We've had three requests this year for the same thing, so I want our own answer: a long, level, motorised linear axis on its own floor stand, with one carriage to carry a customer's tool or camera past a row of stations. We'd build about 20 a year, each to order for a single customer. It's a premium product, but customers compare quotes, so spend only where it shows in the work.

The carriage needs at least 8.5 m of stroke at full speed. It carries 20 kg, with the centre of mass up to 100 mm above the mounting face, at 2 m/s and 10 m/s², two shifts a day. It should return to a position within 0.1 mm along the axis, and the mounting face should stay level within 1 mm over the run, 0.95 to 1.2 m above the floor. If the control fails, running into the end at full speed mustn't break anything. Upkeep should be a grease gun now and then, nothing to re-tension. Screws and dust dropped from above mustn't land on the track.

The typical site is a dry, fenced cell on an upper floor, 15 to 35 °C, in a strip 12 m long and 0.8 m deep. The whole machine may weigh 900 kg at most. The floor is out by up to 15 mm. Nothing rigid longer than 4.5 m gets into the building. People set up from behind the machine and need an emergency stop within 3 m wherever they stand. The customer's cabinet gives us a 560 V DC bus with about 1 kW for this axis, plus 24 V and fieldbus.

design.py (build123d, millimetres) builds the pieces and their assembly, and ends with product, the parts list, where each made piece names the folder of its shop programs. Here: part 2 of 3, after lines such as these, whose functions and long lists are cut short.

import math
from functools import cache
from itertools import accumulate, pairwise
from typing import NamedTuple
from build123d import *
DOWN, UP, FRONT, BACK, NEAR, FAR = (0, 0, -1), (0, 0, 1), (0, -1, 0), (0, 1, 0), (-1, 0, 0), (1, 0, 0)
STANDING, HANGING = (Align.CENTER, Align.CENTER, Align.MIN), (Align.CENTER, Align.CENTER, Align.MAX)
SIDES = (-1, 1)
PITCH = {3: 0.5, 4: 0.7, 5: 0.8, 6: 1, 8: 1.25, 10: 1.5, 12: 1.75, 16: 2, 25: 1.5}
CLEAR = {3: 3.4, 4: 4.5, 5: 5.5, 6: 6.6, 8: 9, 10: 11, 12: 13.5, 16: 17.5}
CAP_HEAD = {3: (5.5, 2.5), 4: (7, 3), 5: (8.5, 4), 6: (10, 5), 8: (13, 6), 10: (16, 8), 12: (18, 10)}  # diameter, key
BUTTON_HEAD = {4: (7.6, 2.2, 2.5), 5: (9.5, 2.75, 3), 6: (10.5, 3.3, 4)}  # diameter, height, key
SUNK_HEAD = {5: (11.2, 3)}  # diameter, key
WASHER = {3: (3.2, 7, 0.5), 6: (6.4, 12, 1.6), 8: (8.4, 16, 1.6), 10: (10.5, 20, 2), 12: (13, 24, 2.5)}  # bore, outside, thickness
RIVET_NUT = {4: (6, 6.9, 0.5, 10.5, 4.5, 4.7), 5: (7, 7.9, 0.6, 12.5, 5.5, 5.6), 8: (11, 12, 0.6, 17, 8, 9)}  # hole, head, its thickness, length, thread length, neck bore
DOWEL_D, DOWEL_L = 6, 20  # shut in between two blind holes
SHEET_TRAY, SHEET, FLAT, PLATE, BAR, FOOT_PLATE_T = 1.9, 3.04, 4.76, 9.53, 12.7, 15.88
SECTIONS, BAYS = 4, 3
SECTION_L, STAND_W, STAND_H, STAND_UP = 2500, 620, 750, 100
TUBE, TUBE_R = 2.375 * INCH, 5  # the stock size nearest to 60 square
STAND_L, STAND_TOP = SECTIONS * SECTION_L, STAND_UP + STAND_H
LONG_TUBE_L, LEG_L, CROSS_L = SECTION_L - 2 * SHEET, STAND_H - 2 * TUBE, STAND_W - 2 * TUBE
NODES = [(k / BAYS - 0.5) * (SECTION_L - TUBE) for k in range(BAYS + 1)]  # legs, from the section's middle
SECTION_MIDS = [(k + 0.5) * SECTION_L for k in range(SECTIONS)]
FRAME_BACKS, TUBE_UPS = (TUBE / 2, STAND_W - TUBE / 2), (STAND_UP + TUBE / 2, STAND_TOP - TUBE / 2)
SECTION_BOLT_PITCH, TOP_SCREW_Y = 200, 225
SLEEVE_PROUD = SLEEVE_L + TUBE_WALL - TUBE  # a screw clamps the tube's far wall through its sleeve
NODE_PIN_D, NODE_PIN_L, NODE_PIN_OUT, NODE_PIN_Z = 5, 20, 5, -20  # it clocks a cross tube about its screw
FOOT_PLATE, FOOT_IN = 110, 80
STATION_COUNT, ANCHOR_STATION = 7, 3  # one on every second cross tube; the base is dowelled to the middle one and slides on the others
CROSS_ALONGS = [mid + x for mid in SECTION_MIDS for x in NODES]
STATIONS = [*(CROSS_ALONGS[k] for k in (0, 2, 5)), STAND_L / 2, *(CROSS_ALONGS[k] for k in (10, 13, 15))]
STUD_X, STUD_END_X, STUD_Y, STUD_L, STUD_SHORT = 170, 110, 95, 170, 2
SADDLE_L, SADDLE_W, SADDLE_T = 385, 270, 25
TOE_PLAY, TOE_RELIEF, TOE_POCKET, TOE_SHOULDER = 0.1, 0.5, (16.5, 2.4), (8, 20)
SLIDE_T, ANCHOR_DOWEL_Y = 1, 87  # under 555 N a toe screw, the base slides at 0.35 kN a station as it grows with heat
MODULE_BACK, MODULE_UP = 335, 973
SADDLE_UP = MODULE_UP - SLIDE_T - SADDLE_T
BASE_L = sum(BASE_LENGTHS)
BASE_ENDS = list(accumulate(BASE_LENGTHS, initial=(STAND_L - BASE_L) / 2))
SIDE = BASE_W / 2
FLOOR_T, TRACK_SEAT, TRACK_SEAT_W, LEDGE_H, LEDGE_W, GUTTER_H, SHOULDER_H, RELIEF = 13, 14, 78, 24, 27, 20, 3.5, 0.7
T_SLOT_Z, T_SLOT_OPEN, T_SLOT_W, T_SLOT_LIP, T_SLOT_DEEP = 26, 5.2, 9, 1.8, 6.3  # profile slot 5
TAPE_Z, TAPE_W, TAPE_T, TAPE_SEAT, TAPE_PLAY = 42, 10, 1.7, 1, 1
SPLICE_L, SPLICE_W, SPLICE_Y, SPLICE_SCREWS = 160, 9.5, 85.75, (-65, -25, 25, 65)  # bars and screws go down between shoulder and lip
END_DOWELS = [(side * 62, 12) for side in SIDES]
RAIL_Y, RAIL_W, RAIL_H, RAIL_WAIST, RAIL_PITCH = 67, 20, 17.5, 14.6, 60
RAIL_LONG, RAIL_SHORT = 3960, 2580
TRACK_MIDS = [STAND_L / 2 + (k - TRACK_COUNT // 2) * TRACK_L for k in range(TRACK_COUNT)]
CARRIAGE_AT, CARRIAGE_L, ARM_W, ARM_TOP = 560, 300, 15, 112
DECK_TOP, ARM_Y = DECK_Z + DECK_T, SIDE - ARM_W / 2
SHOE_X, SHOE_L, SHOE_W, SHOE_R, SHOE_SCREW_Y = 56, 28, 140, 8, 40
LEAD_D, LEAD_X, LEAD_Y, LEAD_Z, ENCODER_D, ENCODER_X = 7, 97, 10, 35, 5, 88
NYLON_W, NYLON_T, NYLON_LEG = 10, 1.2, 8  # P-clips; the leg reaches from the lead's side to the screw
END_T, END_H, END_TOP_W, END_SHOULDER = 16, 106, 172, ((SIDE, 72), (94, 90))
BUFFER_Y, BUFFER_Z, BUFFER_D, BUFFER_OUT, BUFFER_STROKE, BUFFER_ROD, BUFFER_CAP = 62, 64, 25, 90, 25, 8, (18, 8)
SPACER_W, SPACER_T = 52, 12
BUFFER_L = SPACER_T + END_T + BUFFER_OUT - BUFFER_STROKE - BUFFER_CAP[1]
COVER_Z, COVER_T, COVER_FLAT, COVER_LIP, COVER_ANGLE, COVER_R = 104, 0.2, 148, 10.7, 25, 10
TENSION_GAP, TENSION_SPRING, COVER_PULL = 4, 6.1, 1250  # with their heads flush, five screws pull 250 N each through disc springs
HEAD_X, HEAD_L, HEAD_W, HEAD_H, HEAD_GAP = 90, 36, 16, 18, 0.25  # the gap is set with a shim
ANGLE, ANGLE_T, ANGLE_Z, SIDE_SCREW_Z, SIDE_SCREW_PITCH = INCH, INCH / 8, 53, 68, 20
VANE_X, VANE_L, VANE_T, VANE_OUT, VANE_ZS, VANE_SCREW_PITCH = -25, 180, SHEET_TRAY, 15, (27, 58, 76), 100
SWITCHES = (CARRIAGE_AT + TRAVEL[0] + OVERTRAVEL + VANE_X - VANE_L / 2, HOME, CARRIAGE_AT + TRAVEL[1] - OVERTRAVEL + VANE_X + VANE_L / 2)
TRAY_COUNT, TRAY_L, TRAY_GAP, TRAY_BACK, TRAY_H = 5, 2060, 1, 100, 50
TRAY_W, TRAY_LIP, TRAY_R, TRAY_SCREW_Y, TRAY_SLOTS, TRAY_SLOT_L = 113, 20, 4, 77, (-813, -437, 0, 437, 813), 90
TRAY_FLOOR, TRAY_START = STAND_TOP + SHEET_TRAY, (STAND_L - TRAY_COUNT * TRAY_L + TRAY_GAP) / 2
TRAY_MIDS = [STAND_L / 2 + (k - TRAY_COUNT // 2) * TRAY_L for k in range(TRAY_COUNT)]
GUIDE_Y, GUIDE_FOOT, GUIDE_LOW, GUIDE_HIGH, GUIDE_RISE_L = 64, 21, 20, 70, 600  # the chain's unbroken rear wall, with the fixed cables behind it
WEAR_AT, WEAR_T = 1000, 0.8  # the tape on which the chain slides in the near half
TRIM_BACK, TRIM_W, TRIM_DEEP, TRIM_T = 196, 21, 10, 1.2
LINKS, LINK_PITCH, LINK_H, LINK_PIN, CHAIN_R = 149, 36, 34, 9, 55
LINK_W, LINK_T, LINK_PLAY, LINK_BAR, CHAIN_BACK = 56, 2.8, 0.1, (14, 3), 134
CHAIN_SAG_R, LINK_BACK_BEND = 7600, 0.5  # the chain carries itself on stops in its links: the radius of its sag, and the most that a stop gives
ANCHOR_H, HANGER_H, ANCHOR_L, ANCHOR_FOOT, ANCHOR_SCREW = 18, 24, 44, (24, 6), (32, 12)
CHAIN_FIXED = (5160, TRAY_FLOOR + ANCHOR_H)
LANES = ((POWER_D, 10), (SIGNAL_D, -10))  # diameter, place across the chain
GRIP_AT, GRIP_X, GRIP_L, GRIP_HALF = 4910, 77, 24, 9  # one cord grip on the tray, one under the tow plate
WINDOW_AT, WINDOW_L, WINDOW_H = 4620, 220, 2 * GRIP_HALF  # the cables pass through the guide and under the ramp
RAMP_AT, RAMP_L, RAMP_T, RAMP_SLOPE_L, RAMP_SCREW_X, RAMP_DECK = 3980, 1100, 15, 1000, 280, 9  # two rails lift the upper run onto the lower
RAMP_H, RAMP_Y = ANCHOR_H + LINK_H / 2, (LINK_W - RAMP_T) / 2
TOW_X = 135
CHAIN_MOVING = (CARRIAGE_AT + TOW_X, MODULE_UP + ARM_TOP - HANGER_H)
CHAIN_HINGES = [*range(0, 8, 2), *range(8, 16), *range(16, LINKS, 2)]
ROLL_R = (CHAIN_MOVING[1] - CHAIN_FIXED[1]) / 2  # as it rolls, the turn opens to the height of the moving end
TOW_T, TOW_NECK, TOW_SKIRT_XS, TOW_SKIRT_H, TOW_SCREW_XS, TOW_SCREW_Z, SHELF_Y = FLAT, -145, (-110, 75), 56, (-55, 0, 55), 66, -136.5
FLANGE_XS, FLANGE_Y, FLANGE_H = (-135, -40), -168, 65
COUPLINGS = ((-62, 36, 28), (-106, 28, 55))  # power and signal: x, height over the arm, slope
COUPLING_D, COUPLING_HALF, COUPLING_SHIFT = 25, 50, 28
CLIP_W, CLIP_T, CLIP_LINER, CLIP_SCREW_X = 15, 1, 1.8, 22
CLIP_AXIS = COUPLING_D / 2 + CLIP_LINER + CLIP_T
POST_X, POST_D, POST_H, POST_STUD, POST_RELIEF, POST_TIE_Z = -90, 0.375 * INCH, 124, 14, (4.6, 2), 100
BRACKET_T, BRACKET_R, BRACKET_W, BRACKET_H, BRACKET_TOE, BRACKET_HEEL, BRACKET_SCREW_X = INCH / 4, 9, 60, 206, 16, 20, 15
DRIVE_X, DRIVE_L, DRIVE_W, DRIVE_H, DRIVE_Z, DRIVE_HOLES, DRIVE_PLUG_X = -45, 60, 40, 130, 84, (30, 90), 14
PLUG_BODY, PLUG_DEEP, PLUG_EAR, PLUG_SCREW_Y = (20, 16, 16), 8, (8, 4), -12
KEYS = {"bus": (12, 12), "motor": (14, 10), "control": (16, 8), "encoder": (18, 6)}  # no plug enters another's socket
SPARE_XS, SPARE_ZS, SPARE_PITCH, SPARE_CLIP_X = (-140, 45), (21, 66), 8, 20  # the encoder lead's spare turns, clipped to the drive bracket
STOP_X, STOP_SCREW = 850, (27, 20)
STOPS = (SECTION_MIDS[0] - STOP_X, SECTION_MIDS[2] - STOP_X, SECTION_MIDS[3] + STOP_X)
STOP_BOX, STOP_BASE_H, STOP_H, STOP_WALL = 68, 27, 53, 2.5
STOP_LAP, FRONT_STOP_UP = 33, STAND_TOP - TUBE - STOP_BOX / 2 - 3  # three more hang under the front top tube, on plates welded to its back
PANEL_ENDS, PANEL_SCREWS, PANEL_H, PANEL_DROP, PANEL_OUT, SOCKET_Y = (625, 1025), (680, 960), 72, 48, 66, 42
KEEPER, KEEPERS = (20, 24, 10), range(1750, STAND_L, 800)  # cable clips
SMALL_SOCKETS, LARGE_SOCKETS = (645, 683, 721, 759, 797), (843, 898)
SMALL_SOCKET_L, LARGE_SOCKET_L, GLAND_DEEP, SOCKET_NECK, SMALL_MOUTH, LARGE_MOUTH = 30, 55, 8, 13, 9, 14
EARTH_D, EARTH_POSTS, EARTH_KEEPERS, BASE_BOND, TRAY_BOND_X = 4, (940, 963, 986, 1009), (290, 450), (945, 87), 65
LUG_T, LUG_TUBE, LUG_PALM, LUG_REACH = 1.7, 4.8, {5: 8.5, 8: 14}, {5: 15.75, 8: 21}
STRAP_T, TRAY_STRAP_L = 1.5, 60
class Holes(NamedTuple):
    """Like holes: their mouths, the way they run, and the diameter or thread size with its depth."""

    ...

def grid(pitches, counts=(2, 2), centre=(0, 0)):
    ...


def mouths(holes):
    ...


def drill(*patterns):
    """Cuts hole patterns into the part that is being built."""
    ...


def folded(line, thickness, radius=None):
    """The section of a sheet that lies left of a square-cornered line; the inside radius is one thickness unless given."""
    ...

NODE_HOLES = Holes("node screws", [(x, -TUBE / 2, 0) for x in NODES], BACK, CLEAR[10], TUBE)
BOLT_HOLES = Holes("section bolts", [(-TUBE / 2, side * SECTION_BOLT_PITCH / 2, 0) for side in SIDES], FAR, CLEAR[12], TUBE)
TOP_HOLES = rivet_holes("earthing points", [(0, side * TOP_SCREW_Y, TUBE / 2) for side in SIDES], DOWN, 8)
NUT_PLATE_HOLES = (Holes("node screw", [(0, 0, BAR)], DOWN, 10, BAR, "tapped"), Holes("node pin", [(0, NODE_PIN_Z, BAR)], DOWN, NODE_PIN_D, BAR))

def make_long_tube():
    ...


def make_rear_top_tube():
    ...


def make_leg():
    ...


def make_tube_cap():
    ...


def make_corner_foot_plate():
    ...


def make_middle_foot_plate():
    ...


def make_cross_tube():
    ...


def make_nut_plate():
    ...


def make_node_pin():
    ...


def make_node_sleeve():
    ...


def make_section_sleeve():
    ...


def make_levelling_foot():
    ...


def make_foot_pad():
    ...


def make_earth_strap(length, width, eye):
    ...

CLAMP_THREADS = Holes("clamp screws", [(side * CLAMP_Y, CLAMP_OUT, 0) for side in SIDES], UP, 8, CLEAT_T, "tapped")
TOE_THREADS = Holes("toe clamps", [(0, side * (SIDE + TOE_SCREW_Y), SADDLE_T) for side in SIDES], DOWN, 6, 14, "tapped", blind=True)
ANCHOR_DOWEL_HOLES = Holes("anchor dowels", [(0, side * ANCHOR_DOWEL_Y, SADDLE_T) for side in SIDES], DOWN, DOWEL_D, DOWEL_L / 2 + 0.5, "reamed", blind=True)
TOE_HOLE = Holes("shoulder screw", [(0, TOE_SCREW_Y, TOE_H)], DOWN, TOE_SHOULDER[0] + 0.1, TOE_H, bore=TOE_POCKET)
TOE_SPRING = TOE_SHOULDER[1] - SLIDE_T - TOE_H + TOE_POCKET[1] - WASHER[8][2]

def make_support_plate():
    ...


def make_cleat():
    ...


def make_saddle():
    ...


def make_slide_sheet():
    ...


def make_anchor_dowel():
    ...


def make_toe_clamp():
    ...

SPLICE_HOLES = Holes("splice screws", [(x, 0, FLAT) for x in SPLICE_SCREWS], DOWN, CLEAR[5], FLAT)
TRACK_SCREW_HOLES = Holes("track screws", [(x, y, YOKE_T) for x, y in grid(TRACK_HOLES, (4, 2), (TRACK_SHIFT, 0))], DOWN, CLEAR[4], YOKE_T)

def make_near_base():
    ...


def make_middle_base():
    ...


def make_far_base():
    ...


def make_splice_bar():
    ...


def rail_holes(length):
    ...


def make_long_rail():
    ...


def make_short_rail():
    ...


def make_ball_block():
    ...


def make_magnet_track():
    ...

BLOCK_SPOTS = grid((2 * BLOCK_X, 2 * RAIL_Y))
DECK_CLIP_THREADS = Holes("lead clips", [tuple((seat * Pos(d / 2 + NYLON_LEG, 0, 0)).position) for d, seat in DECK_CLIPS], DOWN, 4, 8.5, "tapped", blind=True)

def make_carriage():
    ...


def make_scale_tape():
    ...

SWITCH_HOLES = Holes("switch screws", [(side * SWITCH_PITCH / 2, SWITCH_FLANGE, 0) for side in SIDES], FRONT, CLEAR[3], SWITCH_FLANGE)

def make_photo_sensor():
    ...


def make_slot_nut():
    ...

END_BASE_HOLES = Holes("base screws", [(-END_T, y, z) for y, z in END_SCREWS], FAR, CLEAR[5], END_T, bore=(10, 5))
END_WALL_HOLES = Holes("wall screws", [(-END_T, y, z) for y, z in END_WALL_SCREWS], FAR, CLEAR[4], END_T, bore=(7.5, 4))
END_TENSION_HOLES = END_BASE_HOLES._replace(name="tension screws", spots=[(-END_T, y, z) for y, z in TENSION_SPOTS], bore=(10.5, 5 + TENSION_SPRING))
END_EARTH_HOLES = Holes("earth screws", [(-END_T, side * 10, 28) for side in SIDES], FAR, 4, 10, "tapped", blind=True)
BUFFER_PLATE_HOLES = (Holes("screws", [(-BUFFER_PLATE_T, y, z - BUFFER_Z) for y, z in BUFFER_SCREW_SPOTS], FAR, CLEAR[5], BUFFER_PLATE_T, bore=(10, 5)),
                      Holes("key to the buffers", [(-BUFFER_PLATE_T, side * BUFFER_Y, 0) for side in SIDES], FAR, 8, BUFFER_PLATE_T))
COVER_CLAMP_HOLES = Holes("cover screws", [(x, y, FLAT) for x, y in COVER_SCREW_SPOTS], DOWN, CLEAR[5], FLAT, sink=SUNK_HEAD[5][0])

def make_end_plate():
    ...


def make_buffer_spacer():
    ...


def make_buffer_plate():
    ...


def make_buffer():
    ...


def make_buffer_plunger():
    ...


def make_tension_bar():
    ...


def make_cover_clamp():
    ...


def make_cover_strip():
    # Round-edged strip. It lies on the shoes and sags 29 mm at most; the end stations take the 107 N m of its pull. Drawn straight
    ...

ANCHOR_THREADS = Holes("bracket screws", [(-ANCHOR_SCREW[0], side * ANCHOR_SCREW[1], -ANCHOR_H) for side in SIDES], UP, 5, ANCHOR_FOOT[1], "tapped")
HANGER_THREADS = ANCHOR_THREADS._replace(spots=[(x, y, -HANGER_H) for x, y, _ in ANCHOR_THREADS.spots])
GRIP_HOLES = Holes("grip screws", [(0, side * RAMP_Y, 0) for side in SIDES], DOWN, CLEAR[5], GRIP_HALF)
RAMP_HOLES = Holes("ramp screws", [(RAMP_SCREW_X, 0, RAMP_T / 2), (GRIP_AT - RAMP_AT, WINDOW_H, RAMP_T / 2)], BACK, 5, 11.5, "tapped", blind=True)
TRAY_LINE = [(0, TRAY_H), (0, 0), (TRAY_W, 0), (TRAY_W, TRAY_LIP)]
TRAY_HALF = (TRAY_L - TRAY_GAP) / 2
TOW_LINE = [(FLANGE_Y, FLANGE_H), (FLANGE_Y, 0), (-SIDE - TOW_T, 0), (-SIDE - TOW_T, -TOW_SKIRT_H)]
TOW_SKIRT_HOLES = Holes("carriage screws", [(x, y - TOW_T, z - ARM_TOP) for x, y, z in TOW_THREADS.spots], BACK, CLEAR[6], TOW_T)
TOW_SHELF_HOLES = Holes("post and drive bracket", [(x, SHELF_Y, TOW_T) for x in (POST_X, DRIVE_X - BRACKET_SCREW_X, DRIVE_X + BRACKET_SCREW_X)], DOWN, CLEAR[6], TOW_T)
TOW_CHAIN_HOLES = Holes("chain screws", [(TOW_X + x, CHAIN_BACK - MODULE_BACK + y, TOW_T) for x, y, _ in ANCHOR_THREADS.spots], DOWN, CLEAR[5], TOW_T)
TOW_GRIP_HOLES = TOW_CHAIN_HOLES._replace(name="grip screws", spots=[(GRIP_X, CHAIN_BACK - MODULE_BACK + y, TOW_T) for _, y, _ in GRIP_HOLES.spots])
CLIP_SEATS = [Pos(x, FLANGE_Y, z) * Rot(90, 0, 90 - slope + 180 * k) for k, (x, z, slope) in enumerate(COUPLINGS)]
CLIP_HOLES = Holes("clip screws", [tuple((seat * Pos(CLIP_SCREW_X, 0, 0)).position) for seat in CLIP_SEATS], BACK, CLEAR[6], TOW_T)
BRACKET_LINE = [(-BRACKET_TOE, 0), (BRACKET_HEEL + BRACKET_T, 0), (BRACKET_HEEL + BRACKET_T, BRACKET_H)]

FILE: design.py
BRACKET_FOOT_HOLES = Holes("foot screws", [(side * BRACKET_SCREW_X, 0, BRACKET_T) for side in SIDES], DOWN, CLEAR[6], BRACKET_T)
SPARE_CLIPS = [Pos(SPARE_CLIP_X, BRACKET_HEEL, z - TOW_T) * Rot(90, 0, turn) for z, turn in ((SPARE_ZS[0], 90), (SPARE_ZS[1] - SPARE_PITCH, -90), (SPARE_ZS[1], 90))]
SPARE_CLIP_THREADS = Holes("lead clips", [tuple((seat * Pos(ENCODER_D / 2 + NYLON_LEG, 0, 0)).position) for seat in SPARE_CLIPS], BACK, 4, BRACKET_T, "tapped")
DRIVE_THREADS = Holes("drive screws", [(x, 0, z) for x, z in grid(DRIVE_HOLES, centre=(0, DRIVE_H / 2))], FRONT, 4, 9, "tapped")
BRACKET_DRIVE_HOLES = Holes("drive screws", [(x, BRACKET_HEEL + BRACKET_T, DRIVE_Z + z) for x, _, z in DRIVE_THREADS.spots], FRONT, CLEAR[4], BRACKET_T)
DRIVE_SOCKETS = dict(zip(("control", "bus", "encoder", "motor"), [Location((side * DRIVE_PLUG_X, -DRIVE_W / 2, z), (0, turn, 0)) for z, turn in ((DRIVE_H, 0), (0, 180)) for side in SIDES]))
PLUG_THREADS = [Holes("plug screws", [(side * DRIVE_PLUG_X, PLUG_SCREW_Y - DRIVE_W / 2, z) for side in SIDES], way, 3, 8, "tapped") for z, way in ((DRIVE_H, DOWN), (0, UP))]
POST_TOP_THREAD = Holes("keeper screw", [(0, 0, POST_H)], DOWN, 6, 11, "tapped", blind=True)
POST_CROSS_HOLE = Holes("tommy bar and cable tie", [(POST_D / 2, 0, POST_TIE_Z - 10)], NEAR, 3, POST_D)
PANEL_LINE = [(0, PANEL_H), (0, 0), (PANEL_OUT, 0)]
PANEL_WALL_HOLES = (Holes("tube screws", [(x, SHEET, PANEL_DROP) for x in PANEL_SCREWS], FRONT, CLEAR[5], SHEET),
                    Holes("round the node screw", [(SECTION_MIDS[0] + NODES[1], SHEET, PANEL_DROP)], FRONT, 24, SHEET))
PANEL_SOCKET_HOLES = (Holes("M12 sockets", [(x, SOCKET_Y, SHEET) for x in SMALL_SOCKETS], DOWN, 16.4, SHEET),
                      Holes("M23 sockets", [(x, SOCKET_Y, SHEET) for x in LARGE_SOCKETS], DOWN, 25.4, SHEET))
PANEL_EARTH_HOLES = Holes("earth posts", [(x, SOCKET_Y, 0) for x in EARTH_POSTS], UP, CLEAR[5], SHEET)


def shared_openings():
    """In trays and guides alike: slots that meet the cross tubes under any of the five lengths, and holes for the earth screws."""
    with BuildSketch() as openings:
        with Locations(*[(x, TRAY_SCREW_Y) for x in TRAY_SLOTS]):
            SlotOverall(TRAY_SLOT_L, CLEAR[5])
        with Locations(*[(x, TRAY_SCREW_Y) for x in ((TRAY_STRAP_L - TRAY_L) / 2, TRAY_BOND_X, (TRAY_L - TRAY_STRAP_L) / 2)]):
            Circle(CLEAR[5] / 2)
    return openings.sketch


def tray_openings():
    """The tray also has holes for the chain's fixed end and its ramp; those at the ramp's foot are wide, to let the acetal grow."""
    with BuildSketch() as openings:
        add(shared_openings())
        for along, y, d in ((CHAIN_FIXED[0] - ANCHOR_SCREW[0], ANCHOR_SCREW[1], CLEAR[5]), (GRIP_AT, RAMP_Y, CLEAR[5]), (RAMP_AT + RAMP_SCREW_X, RAMP_Y, CLEAR[6])):
            with Locations(*[(along - STAND_L / 2, CHAIN_BACK - TRAY_BACK + side * y) for side in SIDES]):
                Circle(d / 2)
    return openings.sketch


def make_tray():
    with BuildPart() as tray:
        extrude(Plane.YZ * folded(TRAY_LINE, SHEET_TRAY, TRAY_R), TRAY_HALF, both=True)
        extrude(tray_openings(), SHEET_TRAY, mode=Mode.SUBTRACT)
    return tray.part


def guide_line(height):
    return [(GUIDE_Y, height), (GUIDE_Y, 0), (GUIDE_Y + GUIDE_FOOT, 0)]


def chain_guide(height):
    with BuildPart() as guide:
        extrude(Plane.YZ * folded(guide_line(height), SHEET_TRAY), TRAY_HALF, both=True)
        extrude(shared_openings(), SHEET_TRAY, mode=Mode.SUBTRACT)
    return guide.part


def make_near_guide():
    return chain_guide(GUIDE_LOW)


def make_middle_guide():
    with BuildPart() as guide:
        add(chain_guide(GUIDE_HIGH))
        with BuildSketch(Plane.XZ):
            Polygon((-TRAY_HALF, GUIDE_LOW), (GUIDE_RISE_L - TRAY_HALF, GUIDE_HIGH), (-TRAY_HALF, GUIDE_HIGH), align=None)
            with Locations((WINDOW_AT - STAND_L / 2, 0)):
                Rectangle(WINDOW_L, WINDOW_H, align=Align.MIN)
        extrude(amount=-TRAY_W, mode=Mode.SUBTRACT)
    return guide.part


def make_far_guide():
    return chain_guide(GUIDE_HIGH)


def make_wear_tape():
    with BuildPart() as tape:
        Box(RAMP_AT - WEAR_AT, LINK_W, WEAR_T, align=(Align.MIN, Align.CENTER, Align.MIN))
    return tape.part


def ramp_height(x):
    """The ramp's crest has a radius of 15 m, on which the chain's weight holds down a push of 120 N."""
    return RAMP_H - (RAMP_H - WEAR_T) * (1 - min(x / RAMP_SLOPE_L, 1)) ** 2


def ramp_outline():
    window, pad_end, under = WINDOW_AT - RAMP_AT, GRIP_AT - RAMP_AT + 2 * GRIP_L, RAMP_H - RAMP_DECK
    with BuildSketch() as outline:
        with BuildLine():
            ThreePointArc(*[(x, ramp_height(x)) for x in (0, RAMP_SLOPE_L / 2, RAMP_SLOPE_L)])
            Polyline((0, WEAR_T), (0, 0), (window, 0), (window, WINDOW_H), (pad_end, WINDOW_H), (pad_end + GRIP_L, under), (RAMP_L, under),
                     (RAMP_L, RAMP_H - 3), (RAMP_L - 15, RAMP_H), (RAMP_SLOPE_L, RAMP_H))
        make_face()
        fillet(outline.vertices().sort_by_distance((window, WINDOW_H, 0))[0], 3)
    return outline.sketch


def make_ramp_rail():
    with BuildPart() as rail:
        extrude(ramp_outline(), RAMP_T, dir=UP)
        drill(RAMP_HOLES)
    return rail.part


def make_edge_trim():
    with BuildPart() as trim:
        with Locations((-TRIM_T, 0, 0)):
            Box(TRIM_DEEP + TRIM_T, TRIM_W, SHEET_TRAY + 2 * TRIM_T, align=(Align.MIN, Align.CENTER, Align.CENTER))
        fillet(trim.edges().filter_by(Axis.Y).group_by(Axis.X)[0], 1.8)
        Box(TRIM_DEEP, TRIM_W, SHEET_TRAY, align=(Align.MIN, Align.CENTER, Align.CENTER), mode=Mode.SUBTRACT)
    return trim.part


def chain_link(outer):
    """Two cheeks and two crossbars. The inner link carries the pins."""
    face = LINK_W / 2 if outer else LINK_W / 2 - LINK_T - LINK_PLAY
    with BuildPart() as link:
        with BuildSketch(Plane.XZ.offset(face)):
            with Locations((LINK_PITCH / 2, 0)):
                SlotCenterToCenter(LINK_PITCH, LINK_H)
        extrude(amount=-LINK_T)
        with BuildSketch(Plane.XZ.offset(face)):
            with Locations((0, 0), (LINK_PITCH, 0)):
                Circle(LINK_PIN / 2 if outer else LINK_PIN / 2 - LINK_PLAY)
        if outer:
            extrude(amount=-LINK_T, mode=Mode.SUBTRACT)
        else:
            extrude(amount=LINK_T - 0.4)
        mirror(about=Plane.XZ)
        with Locations(*[(LINK_PITCH / 2, 0, side * (LINK_H - LINK_BAR[1]) / 2) for side in SIDES]):
            Box(LINK_BAR[0], 2 * face, LINK_BAR[1])
    return link.part


def make_inner_link():
    return chain_link(outer=False)


def make_outer_link():
    return chain_link(outer=True)


def end_link(pin_height, threads):
    with BuildPart() as link:
        with BuildSketch(Plane.XZ.offset(LINK_W / 2)):
            Circle(LINK_H / 2)
            with Locations((0, -pin_height)):
                Rectangle(ANCHOR_L, ANCHOR_FOOT[1], align=(Align.MAX, Align.MIN))
                Rectangle(LINK_H / 2, pin_height, align=(Align.MAX, Align.MIN))
            Circle(LINK_PIN / 2, mode=Mode.SUBTRACT)
        extrude(amount=-LINK_T)
        mirror(about=Plane.XZ)
        with Locations((ANCHOR_FOOT[0] / 2 - ANCHOR_L, 0, -pin_height)):
            Box(ANCHOR_FOOT[0], LINK_W, ANCHOR_FOOT[1], align=STANDING)
        drill(threads)
    return link.part


def make_fixed_end_link():
    return end_link(ANCHOR_H, ANCHOR_THREADS)


def make_moving_end_link():
    return end_link(HANGER_H, HANGER_THREADS)


def make_cord_grip_half():
    with BuildPart() as half:
        Box(GRIP_L, LINK_W, GRIP_HALF, align=HANGING)
        fillet(half.edges().filter_by(Axis.Z), 3)
        for d, lane in LANES:
            with Locations((0, lane)):
                Cylinder(d / 2, GRIP_L, rotation=(0, 90, 0), mode=Mode.SUBTRACT)
        drill(GRIP_HOLES)
    return half.part


def tow_outline(flange_end, skirt_end):
    """The tow plate from above, with the strips for its flange and its skirt reaching to the given y."""
    rear, nose, nose_left = SHELF_Y + 10, CHAIN_BACK - MODULE_BACK - LINK_W / 2, GRIP_X - GRIP_L
    with BuildSketch() as outline:
        Polygon((TOW_X, TOW_NECK), (TOW_SKIRT_XS[1], TOW_NECK), (TOW_SKIRT_XS[1], skirt_end), (TOW_SKIRT_XS[0], skirt_end), (TOW_SKIRT_XS[0], rear), (FLANGE_XS[0], rear),
                (FLANGE_XS[0], flange_end), (FLANGE_XS[1], flange_end), (FLANGE_XS[1], SHELF_Y - BRACKET_TOE), (nose_left - 30, SHELF_Y - BRACKET_TOE),
                (nose_left, nose + LINK_W), (nose_left, nose), (TOW_X, nose), align=None)
        fillet([v for v in outline.vertices() if min(abs(v.Y - flange_end), abs(v.Y - skirt_end)) > 0.1], 4)
    return outline.sketch


def make_tow_plate():
    front, rear = (TOW_LINE[1][0] + 10, 0), (TOW_LINE[2][0] - 10, 0)
    with BuildPart() as plate:
        extrude(tow_outline(front[0], rear[0]), TOW_T)
        for line, (start, end) in (([*TOW_LINE[:2], front], FLANGE_XS), ([rear, *TOW_LINE[2:]], TOW_SKIRT_XS)):
            extrude(Plane.YZ.offset(start) * folded(line, TOW_T), end - start, dir=FAR)
        drill(TOW_SKIRT_HOLES, TOW_SHELF_HOLES, TOW_CHAIN_HOLES, TOW_GRIP_HOLES, CLIP_HOLES)
    return plate.part


def make_drive_bracket():
    with BuildPart() as bracket:
        extrude(Plane.YZ * folded(BRACKET_LINE, BRACKET_T, BRACKET_R), BRACKET_W / 2, both=True)
        drill(BRACKET_FOOT_HOLES, BRACKET_DRIVE_HOLES, SPARE_CLIP_THREADS)
    return bracket.part


def make_cable_post():
    with BuildPart() as post:
        Cylinder(POST_D / 2, POST_H, align=STANDING)
        chamfer(post.edges().sort_by(Axis.Z)[-1], 0.4)
        Cylinder(POST_RELIEF[0] / 2, POST_RELIEF[1], align=HANGING)
        with Locations((0, 0, -POST_RELIEF[1])):
            Cylinder(3, POST_STUD - POST_RELIEF[1], align=HANGING)  # M6
        chamfer(post.edges().sort_by(Axis.Z)[0], 0.7)
        drill(POST_TOP_THREAD, POST_CROSS_HOLE)
    return post.part


def plug_key(kind, play=0.0):
    """The keyed outline of a plug."""
    with BuildSketch() as key:
        Rectangle(KEYS[kind][0] - play, KEYS[kind][1] - play)
        chamfer(key.vertices().group_by(Axis.Y)[-1], 2.5)
    return key.sketch


def make_servo_drive():
    with BuildPart() as drive:
        Box(DRIVE_L, DRIVE_W, DRIVE_H, align=(Align.CENTER, Align.MAX, Align.MIN))
        fillet(drive.edges().filter_by(Axis.Z).group_by(Axis.Y)[0], 3)
        with Locations(*[(side * DRIVE_L / 2, -y, DRIVE_H / 2) for side in SIDES for y in (5, 10, 15)]):  # cooling fins
            Box(8, 2.5, DRIVE_H, mode=Mode.SUBTRACT)
        with Locations((0, -DRIVE_W, DRIVE_H - 25)):  # display window
            Box(30, 2, 14, mode=Mode.SUBTRACT)
        for kind, socket in DRIVE_SOCKETS.items():
            extrude(socket * plug_key(kind), -PLUG_DEEP, mode=Mode.SUBTRACT)
        drill(DRIVE_THREADS, *PLUG_THREADS)
    return drive.part


def make_drive_plug(kind):
    with BuildPart() as plug:
        Box(*PLUG_BODY, align=STANDING)
        chamfer(plug.edges().group_by(Axis.Z)[-1], 2)
        extrude(plug_key(kind, 0.2), 0.5 - PLUG_DEEP)
        chamfer(plug.edges().group_by(Axis.Z)[0], 0.5)
        with BuildSketch():  # the ear for its locking screw
            with Locations((0, PLUG_SCREW_Y)):
                Rectangle(PLUG_EAR[0], PLUG_EAR[0])
                Circle(CLEAR[3] / 2, mode=Mode.SUBTRACT)
        extrude(amount=PLUG_EAR[1])
    return plug.part


def coupling_half(kind, nut):
    """Half of an M23 cable coupling, from its mating face to its gland."""
    r = COUPLING_D / 2
    with BuildPart() as half:
        with BuildSketch(Plane.XZ):
            Polygon((0, 0), (r, 0), (r, COUPLING_HALF - 12), (r - 3, COUPLING_HALF - 9), (r - 3, COUPLING_HALF - 2), (r - 5, COUPLING_HALF), (0, COUPLING_HALF), align=None)
        revolve(axis=Axis.Z)
        if nut:
            with BuildSketch():
                RegularPolygon(r + 2, 12)
            extrude(amount=18)
            extrude(plug_key(kind, 0.2), 0.5 - PLUG_DEEP)
        else:
            extrude(plug_key(kind), PLUG_DEEP, mode=Mode.SUBTRACT)
    return half.part


def make_coupling_socket(kind):
    return coupling_half(kind, nut=False)


def make_coupling_plug(kind):
    return coupling_half(kind, nut=True)


def p_clip(bore, width, thickness, screw_x, hole):
    axis, knee, upper, end = bore / 2 + thickness, 1.6, 1.5 * thickness + 0.2, screw_x + width / 2
    loop = axis - thickness / 2
    fall = math.degrees(math.asin((axis - upper - knee) / (loop + knee)))
    knee_x = (loop + knee) * math.cos(math.radians(fall))
    with BuildPart() as band:
        with BuildLine(Plane.XZ) as path:
            Line((end, thickness / 2), (0, thickness / 2))
            CenterArc((0, axis), loop, -90, -270 - fall)
            CenterArc((knee_x, upper + knee), knee, 180 - fall, 90 + fall)
            Line((knee_x, upper), (end, upper))
        with BuildSketch(Plane(origin=(end, 0, thickness / 2), x_dir=BACK, z_dir=NEAR)):
            Rectangle(width, thickness)
        sweep(path=path.line)
        with Locations((screw_x, 0)):
            Cylinder(hole / 2, 10, mode=Mode.SUBTRACT)
        fillet(band.edges().filter_by(Axis.Z).group_by(Axis.X)[-1], 0.4 * width)
    return band.part


def make_clip_band():
    return p_clip(COUPLING_D + 2 * CLIP_LINER, CLIP_W, CLIP_T, CLIP_SCREW_X, 6.4)


def make_lead_clip(d):
    return p_clip(d, NYLON_W, NYLON_T, d / 2 + NYLON_LEG, 4.4)


def make_clip_liner():
    with BuildPart() as liner:
        with BuildSketch(Plane.YZ):
            with Locations((0, CLIP_T + CLIP_LINER / 2)):
                Rectangle(CLIP_W + 2.4, CLIP_LINER)
        revolve(axis=Axis((0, 0, CLIP_AXIS), BACK), revolution_arc=300)
    return liner.part


# ---------------------------------------------------------------- Connector plate and stop buttons

def make_connector_plate():
    with BuildPart() as plate:
        extrude(Plane.YZ.offset(PANEL_ENDS[0]) * folded(PANEL_LINE, SHEET), PANEL_ENDS[1] - PANEL_ENDS[0])
        drill(*PANEL_WALL_HOLES, *PANEL_SOCKET_HOLES, PANEL_EARTH_HOLES)
    return plate.part


def bulkhead_body(thread, length, cable):
    """The gland hangs under the plate, closed on its cable; the panel thread and the mouth pass up through the plate and the nut."""
    r, bore = thread / 2, cable / 2 + 0.1
    with BuildPart() as body:
        with BuildSketch(Plane.XZ):
            Polygon((0, GLAND_DEEP - length), (bore, GLAND_DEEP - length), (bore, -length), (r - 3, -length), (r + 3, 8 - length), (r + 3, 0), (r, 0), (r, SOCKET_NECK), (0, SOCKET_NECK), align=None)
        revolve(axis=Axis.Z)
    return body.part


def make_large_socket(cable, key_angles):
    with BuildPart() as socket:  # M23 connector: M25 x 1.5 in the panel, M23 x 1 for the plug's coupling nut
        add(bulkhead_body(25, LARGE_SOCKET_L, cable))
        with BuildSketch(Plane.XY.offset(SOCKET_NECK)):
            Circle(23 / 2)
            Circle(10, mode=Mode.SUBTRACT)
            with Locations(*[Rot(0, 0, angle) * Pos(10, 0) for angle in key_angles]):
                Rectangle(2, 1.5)
        extrude(amount=LARGE_MOUTH)
    return socket.part


def make_small_socket(cable):
    with BuildPart() as socket:  # M12 connector, IEC 61076-2-101: M16 x 1.5 in the panel, M12 x 1 inside, round a keyed insert
        add(bulkhead_body(16, SMALL_SOCKET_L, cable))
        with BuildSketch(Plane.XY.offset(SOCKET_NECK)):
            Circle(12 / 2)
            Circle(4.1, mode=Mode.SUBTRACT)
            with Locations((4.1, 0)):
                Circle(0.8)
            with PolarLocations(2.5, 4, 45):
                Circle(0.55)
        extrude(amount=-SMALL_MOUTH, mode=Mode.SUBTRACT)
    return socket.part


STOP_BOX_HOLES = Holes("box screws", [(side * STOP_SCREW[1], side * STOP_SCREW[0], STOP_WALL) for side in SIDES], DOWN, CLEAR[4], STOP_WALL)
STOP_PLATE_HOLES = Holes("box screws", [(x, y, 0) for x, y, _ in STOP_BOX_HOLES.spots], DOWN, 4, FLAT, "tapped")


def make_cable_clip():
    with BuildPart() as clip:
        with BuildSketch(Plane.YZ):
            with Locations((0, KEEPER[2] / 2)):
                RectangleRounded(KEEPER[1], KEEPER[2], 1)
                Rectangle(KEEPER[1] - 4, KEEPER[2] - 3, mode=Mode.SUBTRACT)
            with Locations((0, KEEPER[2])):
                Rectangle(2.5, 4, mode=Mode.SUBTRACT)
        extrude(amount=KEEPER[0] / 2, both=True)
    return clip.part


def make_stop_plate():
    with BuildPart() as plate:
        with BuildSketch():
            with Locations((STOP_LAP / 2, 0)):
                RectangleRounded(STOP_BOX + STOP_LAP, STOP_BOX, 5)
        extrude(amount=-FLAT)
        drill(STOP_PLATE_HOLES)
    return plate.part


def make_stop_box():
    with BuildPart() as box:
        with BuildSketch():
            RectangleRounded(STOP_BOX, STOP_BOX, 5)
        extrude(amount=STOP_BASE_H)
        offset(amount=-STOP_WALL, openings=box.faces().sort_by(Axis.Z)[-1])
        with Locations(*[Location((0, side * (STOP_BOX / 2 + 3), STOP_BASE_H / 2), (90, 0, 0)) for side in SIDES]):  # cable entries
            Cylinder(10, 6)
        drill(STOP_BOX_HOLES)
    return box.part


def make_stop_lid():
    with BuildPart() as lid:
        with BuildSketch(Plane.XY.offset(STOP_BASE_H)):
            RectangleRounded(STOP_BOX, STOP_BOX, 5)
        extrude(amount=STOP_H - STOP_BASE_H)
        offset(amount=-STOP_WALL, openings=lid.faces().sort_by(Axis.Z)[0])
        with Locations((0, 0, STOP_H)):
            Hole(11.1)
    return lid.part


def make_stop_button():
    with BuildPart() as button:
        with BuildSketch(Plane.XZ) as half:
            Polygon((0, -10), (11, -10), (11, 0), (14.75, 0), (14.75, 11), (9, 11), (9, 20), (20, 20), (20, 39), (0, 39), align=None)
            fillet(half.vertices().sort_by_distance((20, 39, 0))[0], 9)
        revolve(axis=Axis.Z)
    return button.part


# ---------------------------------------------------------------- Standard parts

def screw(d, length, head, key):
    """A shank under a head of the given half outline, with its hexagon socket."""
    top = head[-1][1]
    with BuildPart() as part:
        with BuildSketch(Plane.XZ):
            Polygon((0, -length), (d / 2 - 0.5, -length), (d / 2, 0.5 - length), *head, (0, top), align=None)
        revolve(axis=Axis.Z)
        with BuildSketch(Plane.XY.offset(top)):
            RegularPolygon(key / 2, 6, major_radius=False)
        extrude(amount=-0.6 * key, mode=Mode.SUBTRACT)
    return part.part


@cache
def make_cap_screw(d, length):
    across, key = CAP_HEAD[d]
    return screw(d, length, [(d / 2, 0), (across / 2, 0), (across / 2, 0.9 * d), (0.45 * across, d)], key)


@cache
def make_button_screw(d, length):
    across, high, key = BUTTON_HEAD[d]
    return screw(d, length, [(d / 2, 0), (across / 2, 0), (across / 2, 0.2 * high), (0.4 * across, 0.65 * high), (0.24 * across, high)], key)


@cache
def make_sunk_screw(d, length):
    across, key = SUNK_HEAD[d]
    return screw(d, length, [(d / 2, (d - across) / 2), (across / 2, 0)], key)


@cache
def make_nut(d, flats, high):
    with BuildPart() as nut:
        with BuildSketch():
            RegularPolygon(flats / 2, 6, major_radius=False)
            Circle(d / 2, mode=Mode.SUBTRACT)
        extrude(amount=high)
    return nut.part


@cache
def make_washer(d):
    bore, outside, thickness = WASHER[d]
    with BuildPart() as washer:
        Cylinder(outside / 2, thickness, align=STANDING)
        Hole(bore / 2)
    return washer.part


@cache
def make_rivet_nut(d):
    hole, head, head_t, length, thread_l, neck = RIVET_NUT[d]
    with BuildPart() as nut:
        Cylinder(head / 2, head_t, align=STANDING)
        Cylinder((hole - 0.1) / 2, length - head_t, align=HANGING)
        chamfer(nut.faces().sort_by(Axis.Z)[0].edges(), 0.4)
        Hole(d / 2)
        with Locations((0, 0, head_t - length + thread_l)):
            Cylinder(neck / 2, length, align=STANDING, mode=Mode.SUBTRACT)
    return nut.part


@cache
def make_lock_nut(d, flats, high, collar):
    with BuildPart() as nut:
        add(make_nut(d, flats, high))
        Cylinder(0.45 * flats, high + collar, align=STANDING)
        Hole(d / 2)
    return nut.part


def make_flange_nut():
    with BuildPart() as nut:
        add(make_nut(5, 8, 5))
        Cylinder(5.9, 1, align=STANDING)
        Hole(2.5)
    return nut.part


def make_shoulder_screw():
    r, length = TOE_SHOULDER[0] / 2, TOE_SHOULDER[1]  # ISO 7379, M6
    return screw(6, 11, [(3, -2.6), (2.3, -2.6), (2.3, 0), (r, 0), (r, length), (6.5, length), (6.5, length + 5), (6, length + 5.5)], 4)


def make_ring(outside, bore, length):
    with BuildPart() as ring:
        Cylinder(outside / 2, length, align=STANDING)
        Hole(bore / 2)
    return ring.part


def make_stud():
    with BuildPart() as stud:
        Cylinder(8, STUD_L, align=HANGING)
        chamfer(stud.edges().filter_by(GeomType.CIRCLE), 0.6)
    return stud.part


def make_dowel():
    with BuildPart() as dowel:
        Cylinder(DOWEL_D / 2, DOWEL_L, align=STANDING)
        chamfer(dowel.edges().filter_by(GeomType.CIRCLE), 0.6)
    return dowel.part


# ---------------------------------------------------------------- How the chain lies

def sag(a, b, along):
    """The height of a run that hangs on its stops between two points."""
    return a[1] + (along - a[0]) * ((b[1] - a[1]) / (b[0] - a[0]) - (b[0] - along) / (2 * CHAIN_SAG_R))


def chain_line(bend, radius, tow):
    """(along, up) points of the chain's centre line: the lower run, the turn at bend, and the upper run, which lies on tray, ramp and lower run where it reaches them."""
    low, high, step = CHAIN_FIXED[1], CHAIN_MOVING[1], 12
    turn = [(bend + radius * math.sin(math.radians(a)), low + radius * (1 - math.cos(math.radians(a)))) for a in range(0, 270, 2)]
    bed = [(along, low + ramp_height(max(along - RAMP_AT, 0)) - WEAR_T) for along in range(0, BASE_L, step) if along < bend - radius]
    rests = []
    for point in [p for p in turn[45:] + bed[::-1] if p[0] > tow] + [(tow, high)]:
        while len(rests) > 1 and sag(rests[-2], point, rests[-1][0]) > rests[-1][1]:
            rests.pop()
        rests.append(point)
    upper = [(along, sag(a, b, along)) for a, b in pairwise(rests) for along in (a[0] - k * step for k in range(math.ceil((a[0] - b[0]) / step)))]
    return [CHAIN_FIXED, *turn[:45], *upper, (tow, high), (tow - BASE_L, high)]


def chain_pins(chords, radius, travel):
    """Pins at the given distances from each other, with the turn placed so that the last one meets the carriage."""
    tow = CHAIN_MOVING[0] + travel
    bend = (sum(chords) + CHAIN_FIXED[0] + tow - math.pi * radius) / 2
    for _ in range(12):
        pins, left = [CHAIN_FIXED], list(chords)
        for a, b in pairwise(chain_line(bend, radius, tow)):
            while left and math.dist(pins[-1], b) >= left[0]:
                way = [(q - p) / math.dist(a, b) for p, q in zip(a, b)]
                abreast = sum((pin - p) * w for pin, p, w in zip(pins[-1], a, way))
                run = abreast + math.sqrt(left.pop(0) ** 2 - math.dist(pins[-1], a) ** 2 + abreast**2)
                pins.append((a[0] + run * way[0], a[1] + run * way[1]))
        bend -= (pins[-1][0] - tow) / 2
    return pins


def headings(pins):
    return [(math.degrees(math.atan2(b[1] - a[1], b[0] - a[0])) + 90) % 360 - 90 for a, b in pairwise(pins)]


PINS = chain_pins([LINK_PITCH] * LINKS, CHAIN_R, 0)
HINGE_PINS = [PINS[k] for k in CHAIN_HINGES + [LINKS]]
MID_HINGE = len(CHAIN_HINGES) // 2  # here the half that hangs on the frame meets the half that hangs on the carriage


def chain_pose(travel):
    """The angles of the chain's hinges with the carriage at travel."""
    pins = chain_pins([math.dist(a, b) for a, b in pairwise(HINGE_PINS)], ROLL_R if travel else CHAIN_R, travel)
    turned = [now - drawn for now, drawn in zip(headings(pins), headings(HINGE_PINS))]
    return {f"chain {k}": b - a for k, (a, b) in enumerate(pairwise([0, *turned, 0])) if k != MID_HINGE}


# ---------------------------------------------------------------- Places

def at(along, back, up, turn=(0, 0, 0)):
    return Rot(0, 0, 90) * Location((along, back, up), turn)


def spot(along, back, up):
    return [-back, along, up]


def on(places, *offsets):
    return [place * shift for place in places for shift in offsets]


def seats(places, holes, lift=0.0):
    """Where the screws of a hole pattern bear, on each copy of its piece."""
    return on(on(places, *mouths(holes)), Pos(0, 0, lift - holes.bore[1]))


def placed(piece, places):
    return [place * piece for place in places]


def laid(body, frame, corners, radius):
    """A cable's points and directions along a line of corners, each rounded to the radius or as far as its legs allow."""
    points = [(frame * Pos(corner)).position for corner in corners]
    legs = [b - a for a, b in pairwise(points)]
    room = [leg.length * (0.95 if k in (0, len(legs) - 1) else 0.49) for k, leg in enumerate(legs)]
    way = [(points[0], legs[0])]
    for corner, (before, after), free in zip(points[1:], pairwise(legs), pairwise(room)):
        reach = min(radius * math.tan(math.radians(before.get_angle(after)) / 2), *free)
        way += [(corner - before.normalized() * reach, before), (corner + after.normalized() * reach, after)]
    return [[body, list(point), list(heading.normalized())] for point, heading in way + [(points[-1], legs[-1])]]


def chain_body(link):
    return f"links {sum(first <= link for first in CHAIN_HINGES)}"


def through_chain(lane):
    """A cable's points in the middle of each link."""
    return [[chain_body(k), spot((a[0] + b[0]) / 2, CHAIN_BACK + lane, (a[1] + b[1]) / 2), spot((b[0] - a[0]) / LINK_PITCH, 0, (b[1] - a[1]) / LINK_PITCH)]
            for k, (a, b) in enumerate(pairwise(PINS))]


def coupling_line(k, reach):
    """A point on a coupling's axis, that far from its mating face toward the chain."""
    x, z, slope = COUPLINGS[k]
    run = COUPLING_SHIFT + reach
    return x + run * math.cos(math.radians(slope)), FLANGE_Y - CLIP_AXIS, z - run * math.sin(math.radians(slope))


def facing(place, way, normal):
    """A seat on the stand for a piece that lies along the way, on a face that looks along the normal."""
    return at(0, 0, 0) * Plane(place, way, normal).location


def from_lug(place, way, normal, d=5):
    return [tuple(Vector(place) + Vector(way) * (LUG_REACH[d] + run) + Vector(normal) * LUG_TUBE / 2) for run in (0, 25)]


def copies(name, count, batch=0):
    return [f"{name}-{batch * count + k + 1}" for k in range(count)]


def rear_tube(along):
    return f"Rear top tube-{int(along // SECTION_L) + 1}"


def link_name(k):
    return f"{'Outer' if k % 2 else 'Inner'} link-{k // 2 + 1}"


def put(names, way=UP, travel=60):
    return {"put": names, "from": spot(*way), "travel": travel}


def from_under(names, way, travel):
    """Lowered into a bay of the stand, moved under its place and lifted to it."""
    return {"put": names, "path": [spot(0, 0, -100), spot(*(Vector(way) * travel)), spot(0, 0, 500)]}


def made(material, finish, *names):
    return {name: {"folder": name.lower().replace(" ", "_"), "material": material, "finish": finish} for name in names}


def bought(unit, material, finish, grams, *threads):
    return {"bought": unit, "material": material, "finish": finish, "grams": grams, "threads": list(threads)}


def female(*patterns):
    return [{"male": False, "d": h.d, "pitch": PITCH[h.d], "from": list(p), "to": list(Vector(p) + Vector(h.way) * h.depth)} for h in patterns if h.kind == "tapped" for p in h.spots]


def male(d, pitch, start, end):
    return {"male": True, "d": d, "pitch": pitch, "from": [0, 0, start], "to": [0, 0, end]}


if __name__ == "__main__":
    about, over = Rot(0, 0, 180), Rot(180, 0, 0)
    side_frames = [at(mid, back, 0) for mid in SECTION_MIDS for back in FRAME_BACKS]
    facing_out = [frame * (about if k % 2 else Pos()) for k, frame in enumerate(side_frames)]
    long_tubes = on(facing_out, Location((0, 0, TUBE_UPS[0]), (0, 180, 0))) + on(side_frames[::2], Pos(0, 0, TUBE_UPS[1]))
    under_frames = on(facing_out, Pos(0, (FOOT_PLATE - TUBE) / 2, STAND_UP - FOOT_PLATE_T))
    corner_plates = on(under_frames, Pos((FOOT_PLATE - SECTION_L) / 2, 0, 0), Pos((SECTION_L - FOOT_PLATE) / 2, 0, 0) * Rot(0, 0, 90))
    feet = on(facing_out, *[Pos(k * (SECTION_L / 2 - FOOT_IN), FOOT_IN - TUBE / 2, 0) for k in (-1, 0, 1)])
    nodes = seats(on(facing_out, *[Pos(0, 0, up) for up in TUBE_UPS]), NODE_HOLES, SLEEVE_PROUD)
    cross_tubes = [at(along, STAND_W / 2, up, turn) * Rot(0, 0, 180 * (k % len(NODES) == BAYS)) for k, along in enumerate(CROSS_ALONGS) for up, turn in zip(TUBE_UPS, ((0, 180, 0), (0, 0, 180)))]

    nut_plates = on(on(cross_tubes, Pos(), about), Location((0, BAR - CROSS_L / 2, 0), (90, 0, 0)))
    sockets_up, socket_back = TUBE_UPS[1] - PANEL_DROP, STAND_W + SOCKET_Y
    earth_posts = [((along, socket_back, sockets_up), FRONT if k else BACK, DOWN) for k, along in enumerate(EARTH_POSTS)]
    tray_bond = ((TRAY_MIDS[0] + TRAY_BOND_X, TRAY_BACK + TRAY_SCREW_Y, STAND_TOP), BACK, DOWN)
    base_bond = ((BASE_BOND[0], MODULE_BACK + BASE_BOND[1], MODULE_UP), BACK, DOWN)
    stand_bond = ((CROSS_ALONGS[1], STAND_W / 2 + TOP_SCREW_Y, STAND_TOP), FAR, UP)
    lugs, stand_lug = [facing(*bond) for bond in (*earth_posts, tray_bond, base_bond)], facing(*stand_bond)
    straps = [at(k * SECTION_L, STAND_W / 2 + TOP_SCREW_Y, STAND_TOP) for k in range(1, SECTIONS)]
    top_nuts = seats(cross_tubes[1::2], TOP_HOLES)
    top_seats = [nut * Pos(0, 0, sum(t for under, t in [(stand_lug, LUG_T), *[(strap, STRAP_T) for strap in straps]] if (nut.position - under.position).length < TUBE)) for nut in top_nuts]
    bolts = seats([at(k * SECTION_L - TUBE / 2, STAND_W / 2, up) for k in range(1, SECTIONS) for up in TUBE_UPS], BOLT_HOLES, SLEEVE_PROUD)
    bolt_ends = on(bolts, Pos(0, 0, -2 * (TUBE + SLEEVE_PROUD)) * over)

    stations = [at(along, MODULE_BACK, 0, (0, 0, 180 * (along == STATIONS[-1]))) for along in STATIONS]
    cleats = [station * turn * Plane((TUBE if k == ANCHOR_STATION else TUBE / 2, 0, STAND_TOP), BACK, DOWN).location for k, station in enumerate(stations) for turn in (Pos(), about)]
    clamp_seats = seats(cleats, CLAMP_THREADS, PLATE)
    saddles = on(stations, Pos(0, 0, SADDLE_UP))
    studs = [station * Pos(x, side * STUD_Y, 0) for k, station in enumerate(stations) for x in (-STUD_X if 0 < k < STATION_COUNT - 1 else -STUD_END_X, STUD_X) for side in SIDES]
    toe_clamps = on(on(stations, Pos(), about), Pos(0, SIDE, MODULE_UP))

    module = at(0, MODULE_BACK, MODULE_UP)
    splice_bars = [module * Pos(joint, side * SPLICE_Y, GUTTER_H) for joint in BASE_ENDS[1:-1] for side in SIDES]
    ends = [module * Pos(BASE_ENDS[0], 0, 0), module * Pos(BASE_ENDS[-1], 0, 0) * about]
    long_rails = on(ends, Pos(0, -RAIL_Y, LEDGE_H), Pos(RAIL_LONG, -RAIL_Y, LEDGE_H))
    short_rails = on(ends, Pos(2 * RAIL_LONG, -RAIL_Y, LEDGE_H))
    tracks = [module * Pos(mid, 0, TRACK_SEAT) for mid in TRACK_MIDS]
    buffer_plates = on(ends, Pos(-END_T - SPACER_T, 0, BUFFER_Z))
    buffers = on(buffer_plates, *[Location((0, side * BUFFER_Y, 0), (0, 90, 0)) for side in SIDES])
    cover_clamps = on(ends, Pos(TENSION_GAP, 0, COVER_Z + COVER_T))
    sensors = [module * Pos(along, SIDE, T_SLOT_Z) for along in SWITCHES]

    carriage = module * Pos(CARRIAGE_AT, 0, 0)
    blocks = [carriage * Location((x, y, LEDGE_H), (0, 0, 180 * (x < 0))) for x, y in BLOCK_SPOTS]
    shoes = [carriage * Pos(side * SHOE_X, 0, DECK_TOP) for side in SIDES]
    head, vane, tow = carriage * Pos(HEAD_X, SIDE, ANGLE_Z), carriage * Pos(VANE_X, SIDE, 0), carriage * Pos(0, 0, ARM_TOP)
    post, bracket = tow * Pos(POST_X, SHELF_Y, TOW_T), tow * Pos(DRIVE_X, SHELF_Y, TOW_T)
    drive = bracket * Pos(0, BRACKET_HEEL, DRIVE_Z)
    plugs = {kind: drive * socket for kind, socket in DRIVE_SOCKETS.items()}
    lead_clip_seats = on(seats([carriage], DECK_CLIP_THREADS) + seats([bracket], SPARE_CLIP_THREADS), Pos(0, 0, 2 * NYLON_T + 0.2))
    clips = on([tow], *CLIP_SEATS)
    clip_seats = seats([tow], CLIP_HOLES, 2 * CLIP_T + 0.2)
    couplings = [tow * Location((x, FLANGE_Y - CLIP_AXIS, z), (0, 90 + slope, 0)) * Pos(0, 0, COUPLING_SHIFT) for x, z, slope in COUPLINGS]

    links = [at(along, CHAIN_BACK, up, (0, -heading, 0)) for (along, up), heading in zip(PINS, headings(PINS))]
    anchor, hanger = at(CHAIN_FIXED[0], CHAIN_BACK, CHAIN_FIXED[1]), at(CHAIN_MOVING[0], CHAIN_BACK, CHAIN_MOVING[1]) * over
    grips = [at(GRIP_AT, CHAIN_BACK, TRAY_FLOOR + GRIP_HALF), at(CARRIAGE_AT + GRIP_X, CHAIN_BACK, CHAIN_MOVING[1])]
    trays = [at(mid, TRAY_BACK, STAND_TOP) for mid in TRAY_MIDS]
    guides = on(trays, Pos(0, 0, SHEET_TRAY))
    tray_nuts = [at(along, TRAY_BACK + TRAY_SCREW_Y, STAND_TOP) for along in CROSS_ALONGS]
    tray_straps = on(guides[:-1], Pos(TRAY_L / 2, TRAY_SCREW_Y, SHEET_TRAY))
    strap_eyes = on(tray_straps, *[Pos(side * TRAY_STRAP_L / 2, 0, 0) for side in SIDES])
    ramps = [at(RAMP_AT, CHAIN_BACK + side * RAMP_Y + RAMP_T / 2, TRAY_FLOOR, (90, 0, 0)) for side in SIDES]
    panel = at(0, STAND_W, TUBE_UPS[1] - PANEL_DROP)
    small_sockets, large_sockets = (seats([panel], holes) for holes in PANEL_SOCKET_HOLES)
    stops = [at(along, STAND_W, TUBE_UPS[1], (-90, 0, 90)) for along in STOPS]
    front_stops = [at(along, TUBE, FRONT_STOP_UP, (90, 0, 90)) for along in STOPS]

    assembly = Compound(children=[
        *placed(make_long_tube(), long_tubes),  # Long tube
        *placed(make_rear_top_tube(), on(side_frames[1::2], Pos(0, 0, TUBE_UPS[1]))),  # Rear top tube
        *placed(make_leg(), on(side_frames, *[Pos(x, 0, STAND_UP + TUBE) for x in NODES])),  # Leg
        *placed(make_tube_cap(), on(side_frames, *[Location((end * LONG_TUBE_L / 2, 0, up), (0, 90 * end, 0)) for end in SIDES for up in TUBE_UPS])),  # Tube cap
        *placed(make_corner_foot_plate(), corner_plates),  # Corner foot plate
        *placed(make_middle_foot_plate(), under_frames),  # Middle foot plate
        *placed(make_levelling_foot(), feet),  # Levelling foot
        *placed(make_foot_pad(), feet),  # Foot pad
        *placed(make_nut(16, 24, 8), on(feet, Pos(0, 0, STAND_UP - FOOT_PLATE_T) * over)),  # Foot nut
        *placed(make_cross_tube(), cross_tubes),  # Cross tube
        *placed(make_nut_plate(), nut_plates),  # Nut plate
        *placed(make_node_pin(), seats(nut_plates, NUT_PLATE_HOLES[1], NODE_PIN_OUT)),  # Node pin
        *placed(make_rivet_nut(8), on(top_nuts, Pos(0, 0, -RIVET_NUT[8][2]))),  # Rivet nut M8
        *placed(make_washer(8), top_seats),  # Top washer
        *placed(make_cap_screw(8, 20), on(top_seats, Pos(0, 0, WASHER[8][2]))),  # Top screw
        *placed(make_earth_strap(TUBE, 16, 8.4), straps),  # Earth strap
        *placed(make_node_sleeve(), nodes),  # Node sleeve
        *placed(make_washer(10), nodes),  # Node washer
        *placed(make_cap_screw(10, 80), on(nodes, Pos(0, 0, WASHER[10][2]))),  # Node screw
        *placed(make_section_sleeve(), bolts + bolt_ends),  # Section sleeve
        *placed(make_washer(12), bolts + bolt_ends),  # Section washer
        *placed(make_cap_screw(12, 140), on(bolts, Pos(0, 0, WASHER[12][2]))),  # Section bolt
        *placed(make_nut(12, 18, 10.8), on(bolt_ends, Pos(0, 0, WASHER[12][2]))),  # Section nut
        *placed(make_support_plate(), on(stations, Pos(0, 0, STAND_TOP))),  # Support plate
        *placed(make_cleat(), cleats),  # Cleat
        *placed(make_washer(8), clamp_seats),  # Clamp washer
        *placed(make_cap_screw(8, 20), on(clamp_seats, Pos(0, 0, WASHER[8][2]))),  # Clamp screw
        *placed(make_stud(), on(studs, Pos(0, 0, SADDLE_UP + SADDLE_T - STUD_SHORT))),  # Stud
        *placed(make_nut(16, 24, 14.8), on(studs, Pos(0, 0, STAND_TOP + PLATE)) + on(studs, Pos(0, 0, STAND_TOP) * over)),  # Stud nut
        *placed(make_nut(16, 24, 8), on(studs, Pos(0, 0, SADDLE_UP) * over)),  # Saddle nut
        *placed(make_saddle(), saddles),  # Saddle
        *placed(make_slide_sheet(), on(saddles, Pos(0, 0, SADDLE_T))),  # Slide sheet
        *placed(make_toe_clamp(), toe_clamps),  # Toe clamp
        *placed(make_washer(8), seats(toe_clamps, TOE_HOLE)),  # Toe washer
        *placed(make_ring(16, 8.2, TOE_SPRING), seats(toe_clamps, TOE_HOLE, WASHER[8][2])),  # Toe spring
        *placed(make_shoulder_screw(), seats(saddles, TOE_THREADS)),  # Toe screw
        module * Pos(BASE_ENDS[0], 0, 0) * make_near_base(),  # Near base-1
        module * Pos(BASE_ENDS[1], 0, 0) * make_middle_base(),  # Middle base-1
        module * Pos(BASE_ENDS[2], 0, 0) * make_far_base(),  # Far base-1
        *placed(make_dowel(), [module * Location((x - DOWEL_L / 2, y, z), (0, 90, 0)) for x in BASE_ENDS for y, z in END_DOWELS]),  # Dowel
        *placed(make_anchor_dowel(), seats([saddles[ANCHOR_STATION]], ANCHOR_DOWEL_HOLES, (SLIDE_T + DOWEL_L) / 2)),  # Anchor dowel
        *placed(make_splice_bar(), splice_bars),  # Splice bar
        *placed(make_button_screw(5, 16), seats(splice_bars, SPLICE_HOLES)),  # Splice screw
        *placed(make_long_rail(), long_rails),  # Long rail
        *placed(make_short_rail(), short_rails),  # Short rail
        *placed(make_cap_screw(5, 20), seats(long_rails, rail_holes(RAIL_LONG)) + seats(short_rails, rail_holes(RAIL_SHORT))),  # Rail screw
        *placed(make_magnet_track(), tracks),  # Magnet track
        *placed(make_cap_screw(4, 12), seats(tracks, TRACK_SCREW_HOLES)),  # Track screw
        module * Pos(STAND_L / 2, SIDE - TAPE_SEAT + TAPE_T / 2, TAPE_Z) * make_scale_tape(),  # Scale tape-1
        *placed(make_photo_sensor(), sensors),  # Photo sensor
        *placed(make_slot_nut(), on(sensors, *[Location((x, -T_SLOT_LIP, 0), (-90, 0, 0)) for x, _, _ in SWITCH_HOLES.spots])),  # Slot nut
        *placed(make_cap_screw(3, 8), seats(sensors, SWITCH_HOLES)),  # Sensor screw
        *placed(make_end_plate(), ends),  # End plate
        *placed(make_cap_screw(5, 25), seats(ends, END_BASE_HOLES)),  # End screw
        *placed(make_cap_screw(4, 25), seats(ends, END_WALL_HOLES)),  # End wall screw
        *placed(make_button_screw(4, 8), seats(ends, END_EARTH_HOLES)),  # Earth screw
        *placed(make_buffer_spacer(), on(ends, *[Pos(-END_T, side * BUFFER_Y, BUFFER_Z) for side in SIDES])),  # Buffer spacer
        *placed(make_buffer_plate(), buffer_plates),  # Buffer plate
        *placed(make_cap_screw(5, 35), seats(buffer_plates, BUFFER_PLATE_HOLES[0])),  # Buffer screw
        *placed(make_buffer(), buffers),  # Buffer
        *placed(make_buffer_plunger(), on(buffers, Pos(0, 0, BUFFER_L))),  # Buffer plunger
        *placed(make_tension_bar(), on(ends, Pos(TENSION_GAP, 0, COVER_Z))),  # Tension bar
        *placed(make_ring(10, 5.2, TENSION_SPRING), seats(ends, END_TENSION_HOLES)),  # Tension spring
        *placed(make_cap_screw(5, 25), seats(ends, END_TENSION_HOLES, TENSION_SPRING)),  # Tension screw
        ends[0] * Pos(TENSION_GAP, 0, COVER_Z) * make_cover_strip(),  # Cover strip-1
        *placed(make_cover_clamp(), cover_clamps),  # Cover clamp
        *placed(make_sunk_screw(5, 16), seats(cover_clamps, COVER_CLAMP_HOLES)),  # Cover screw
        carriage * make_carriage(),  # Carriage-1
        *placed(make_ball_block(), blocks),  # Ball block
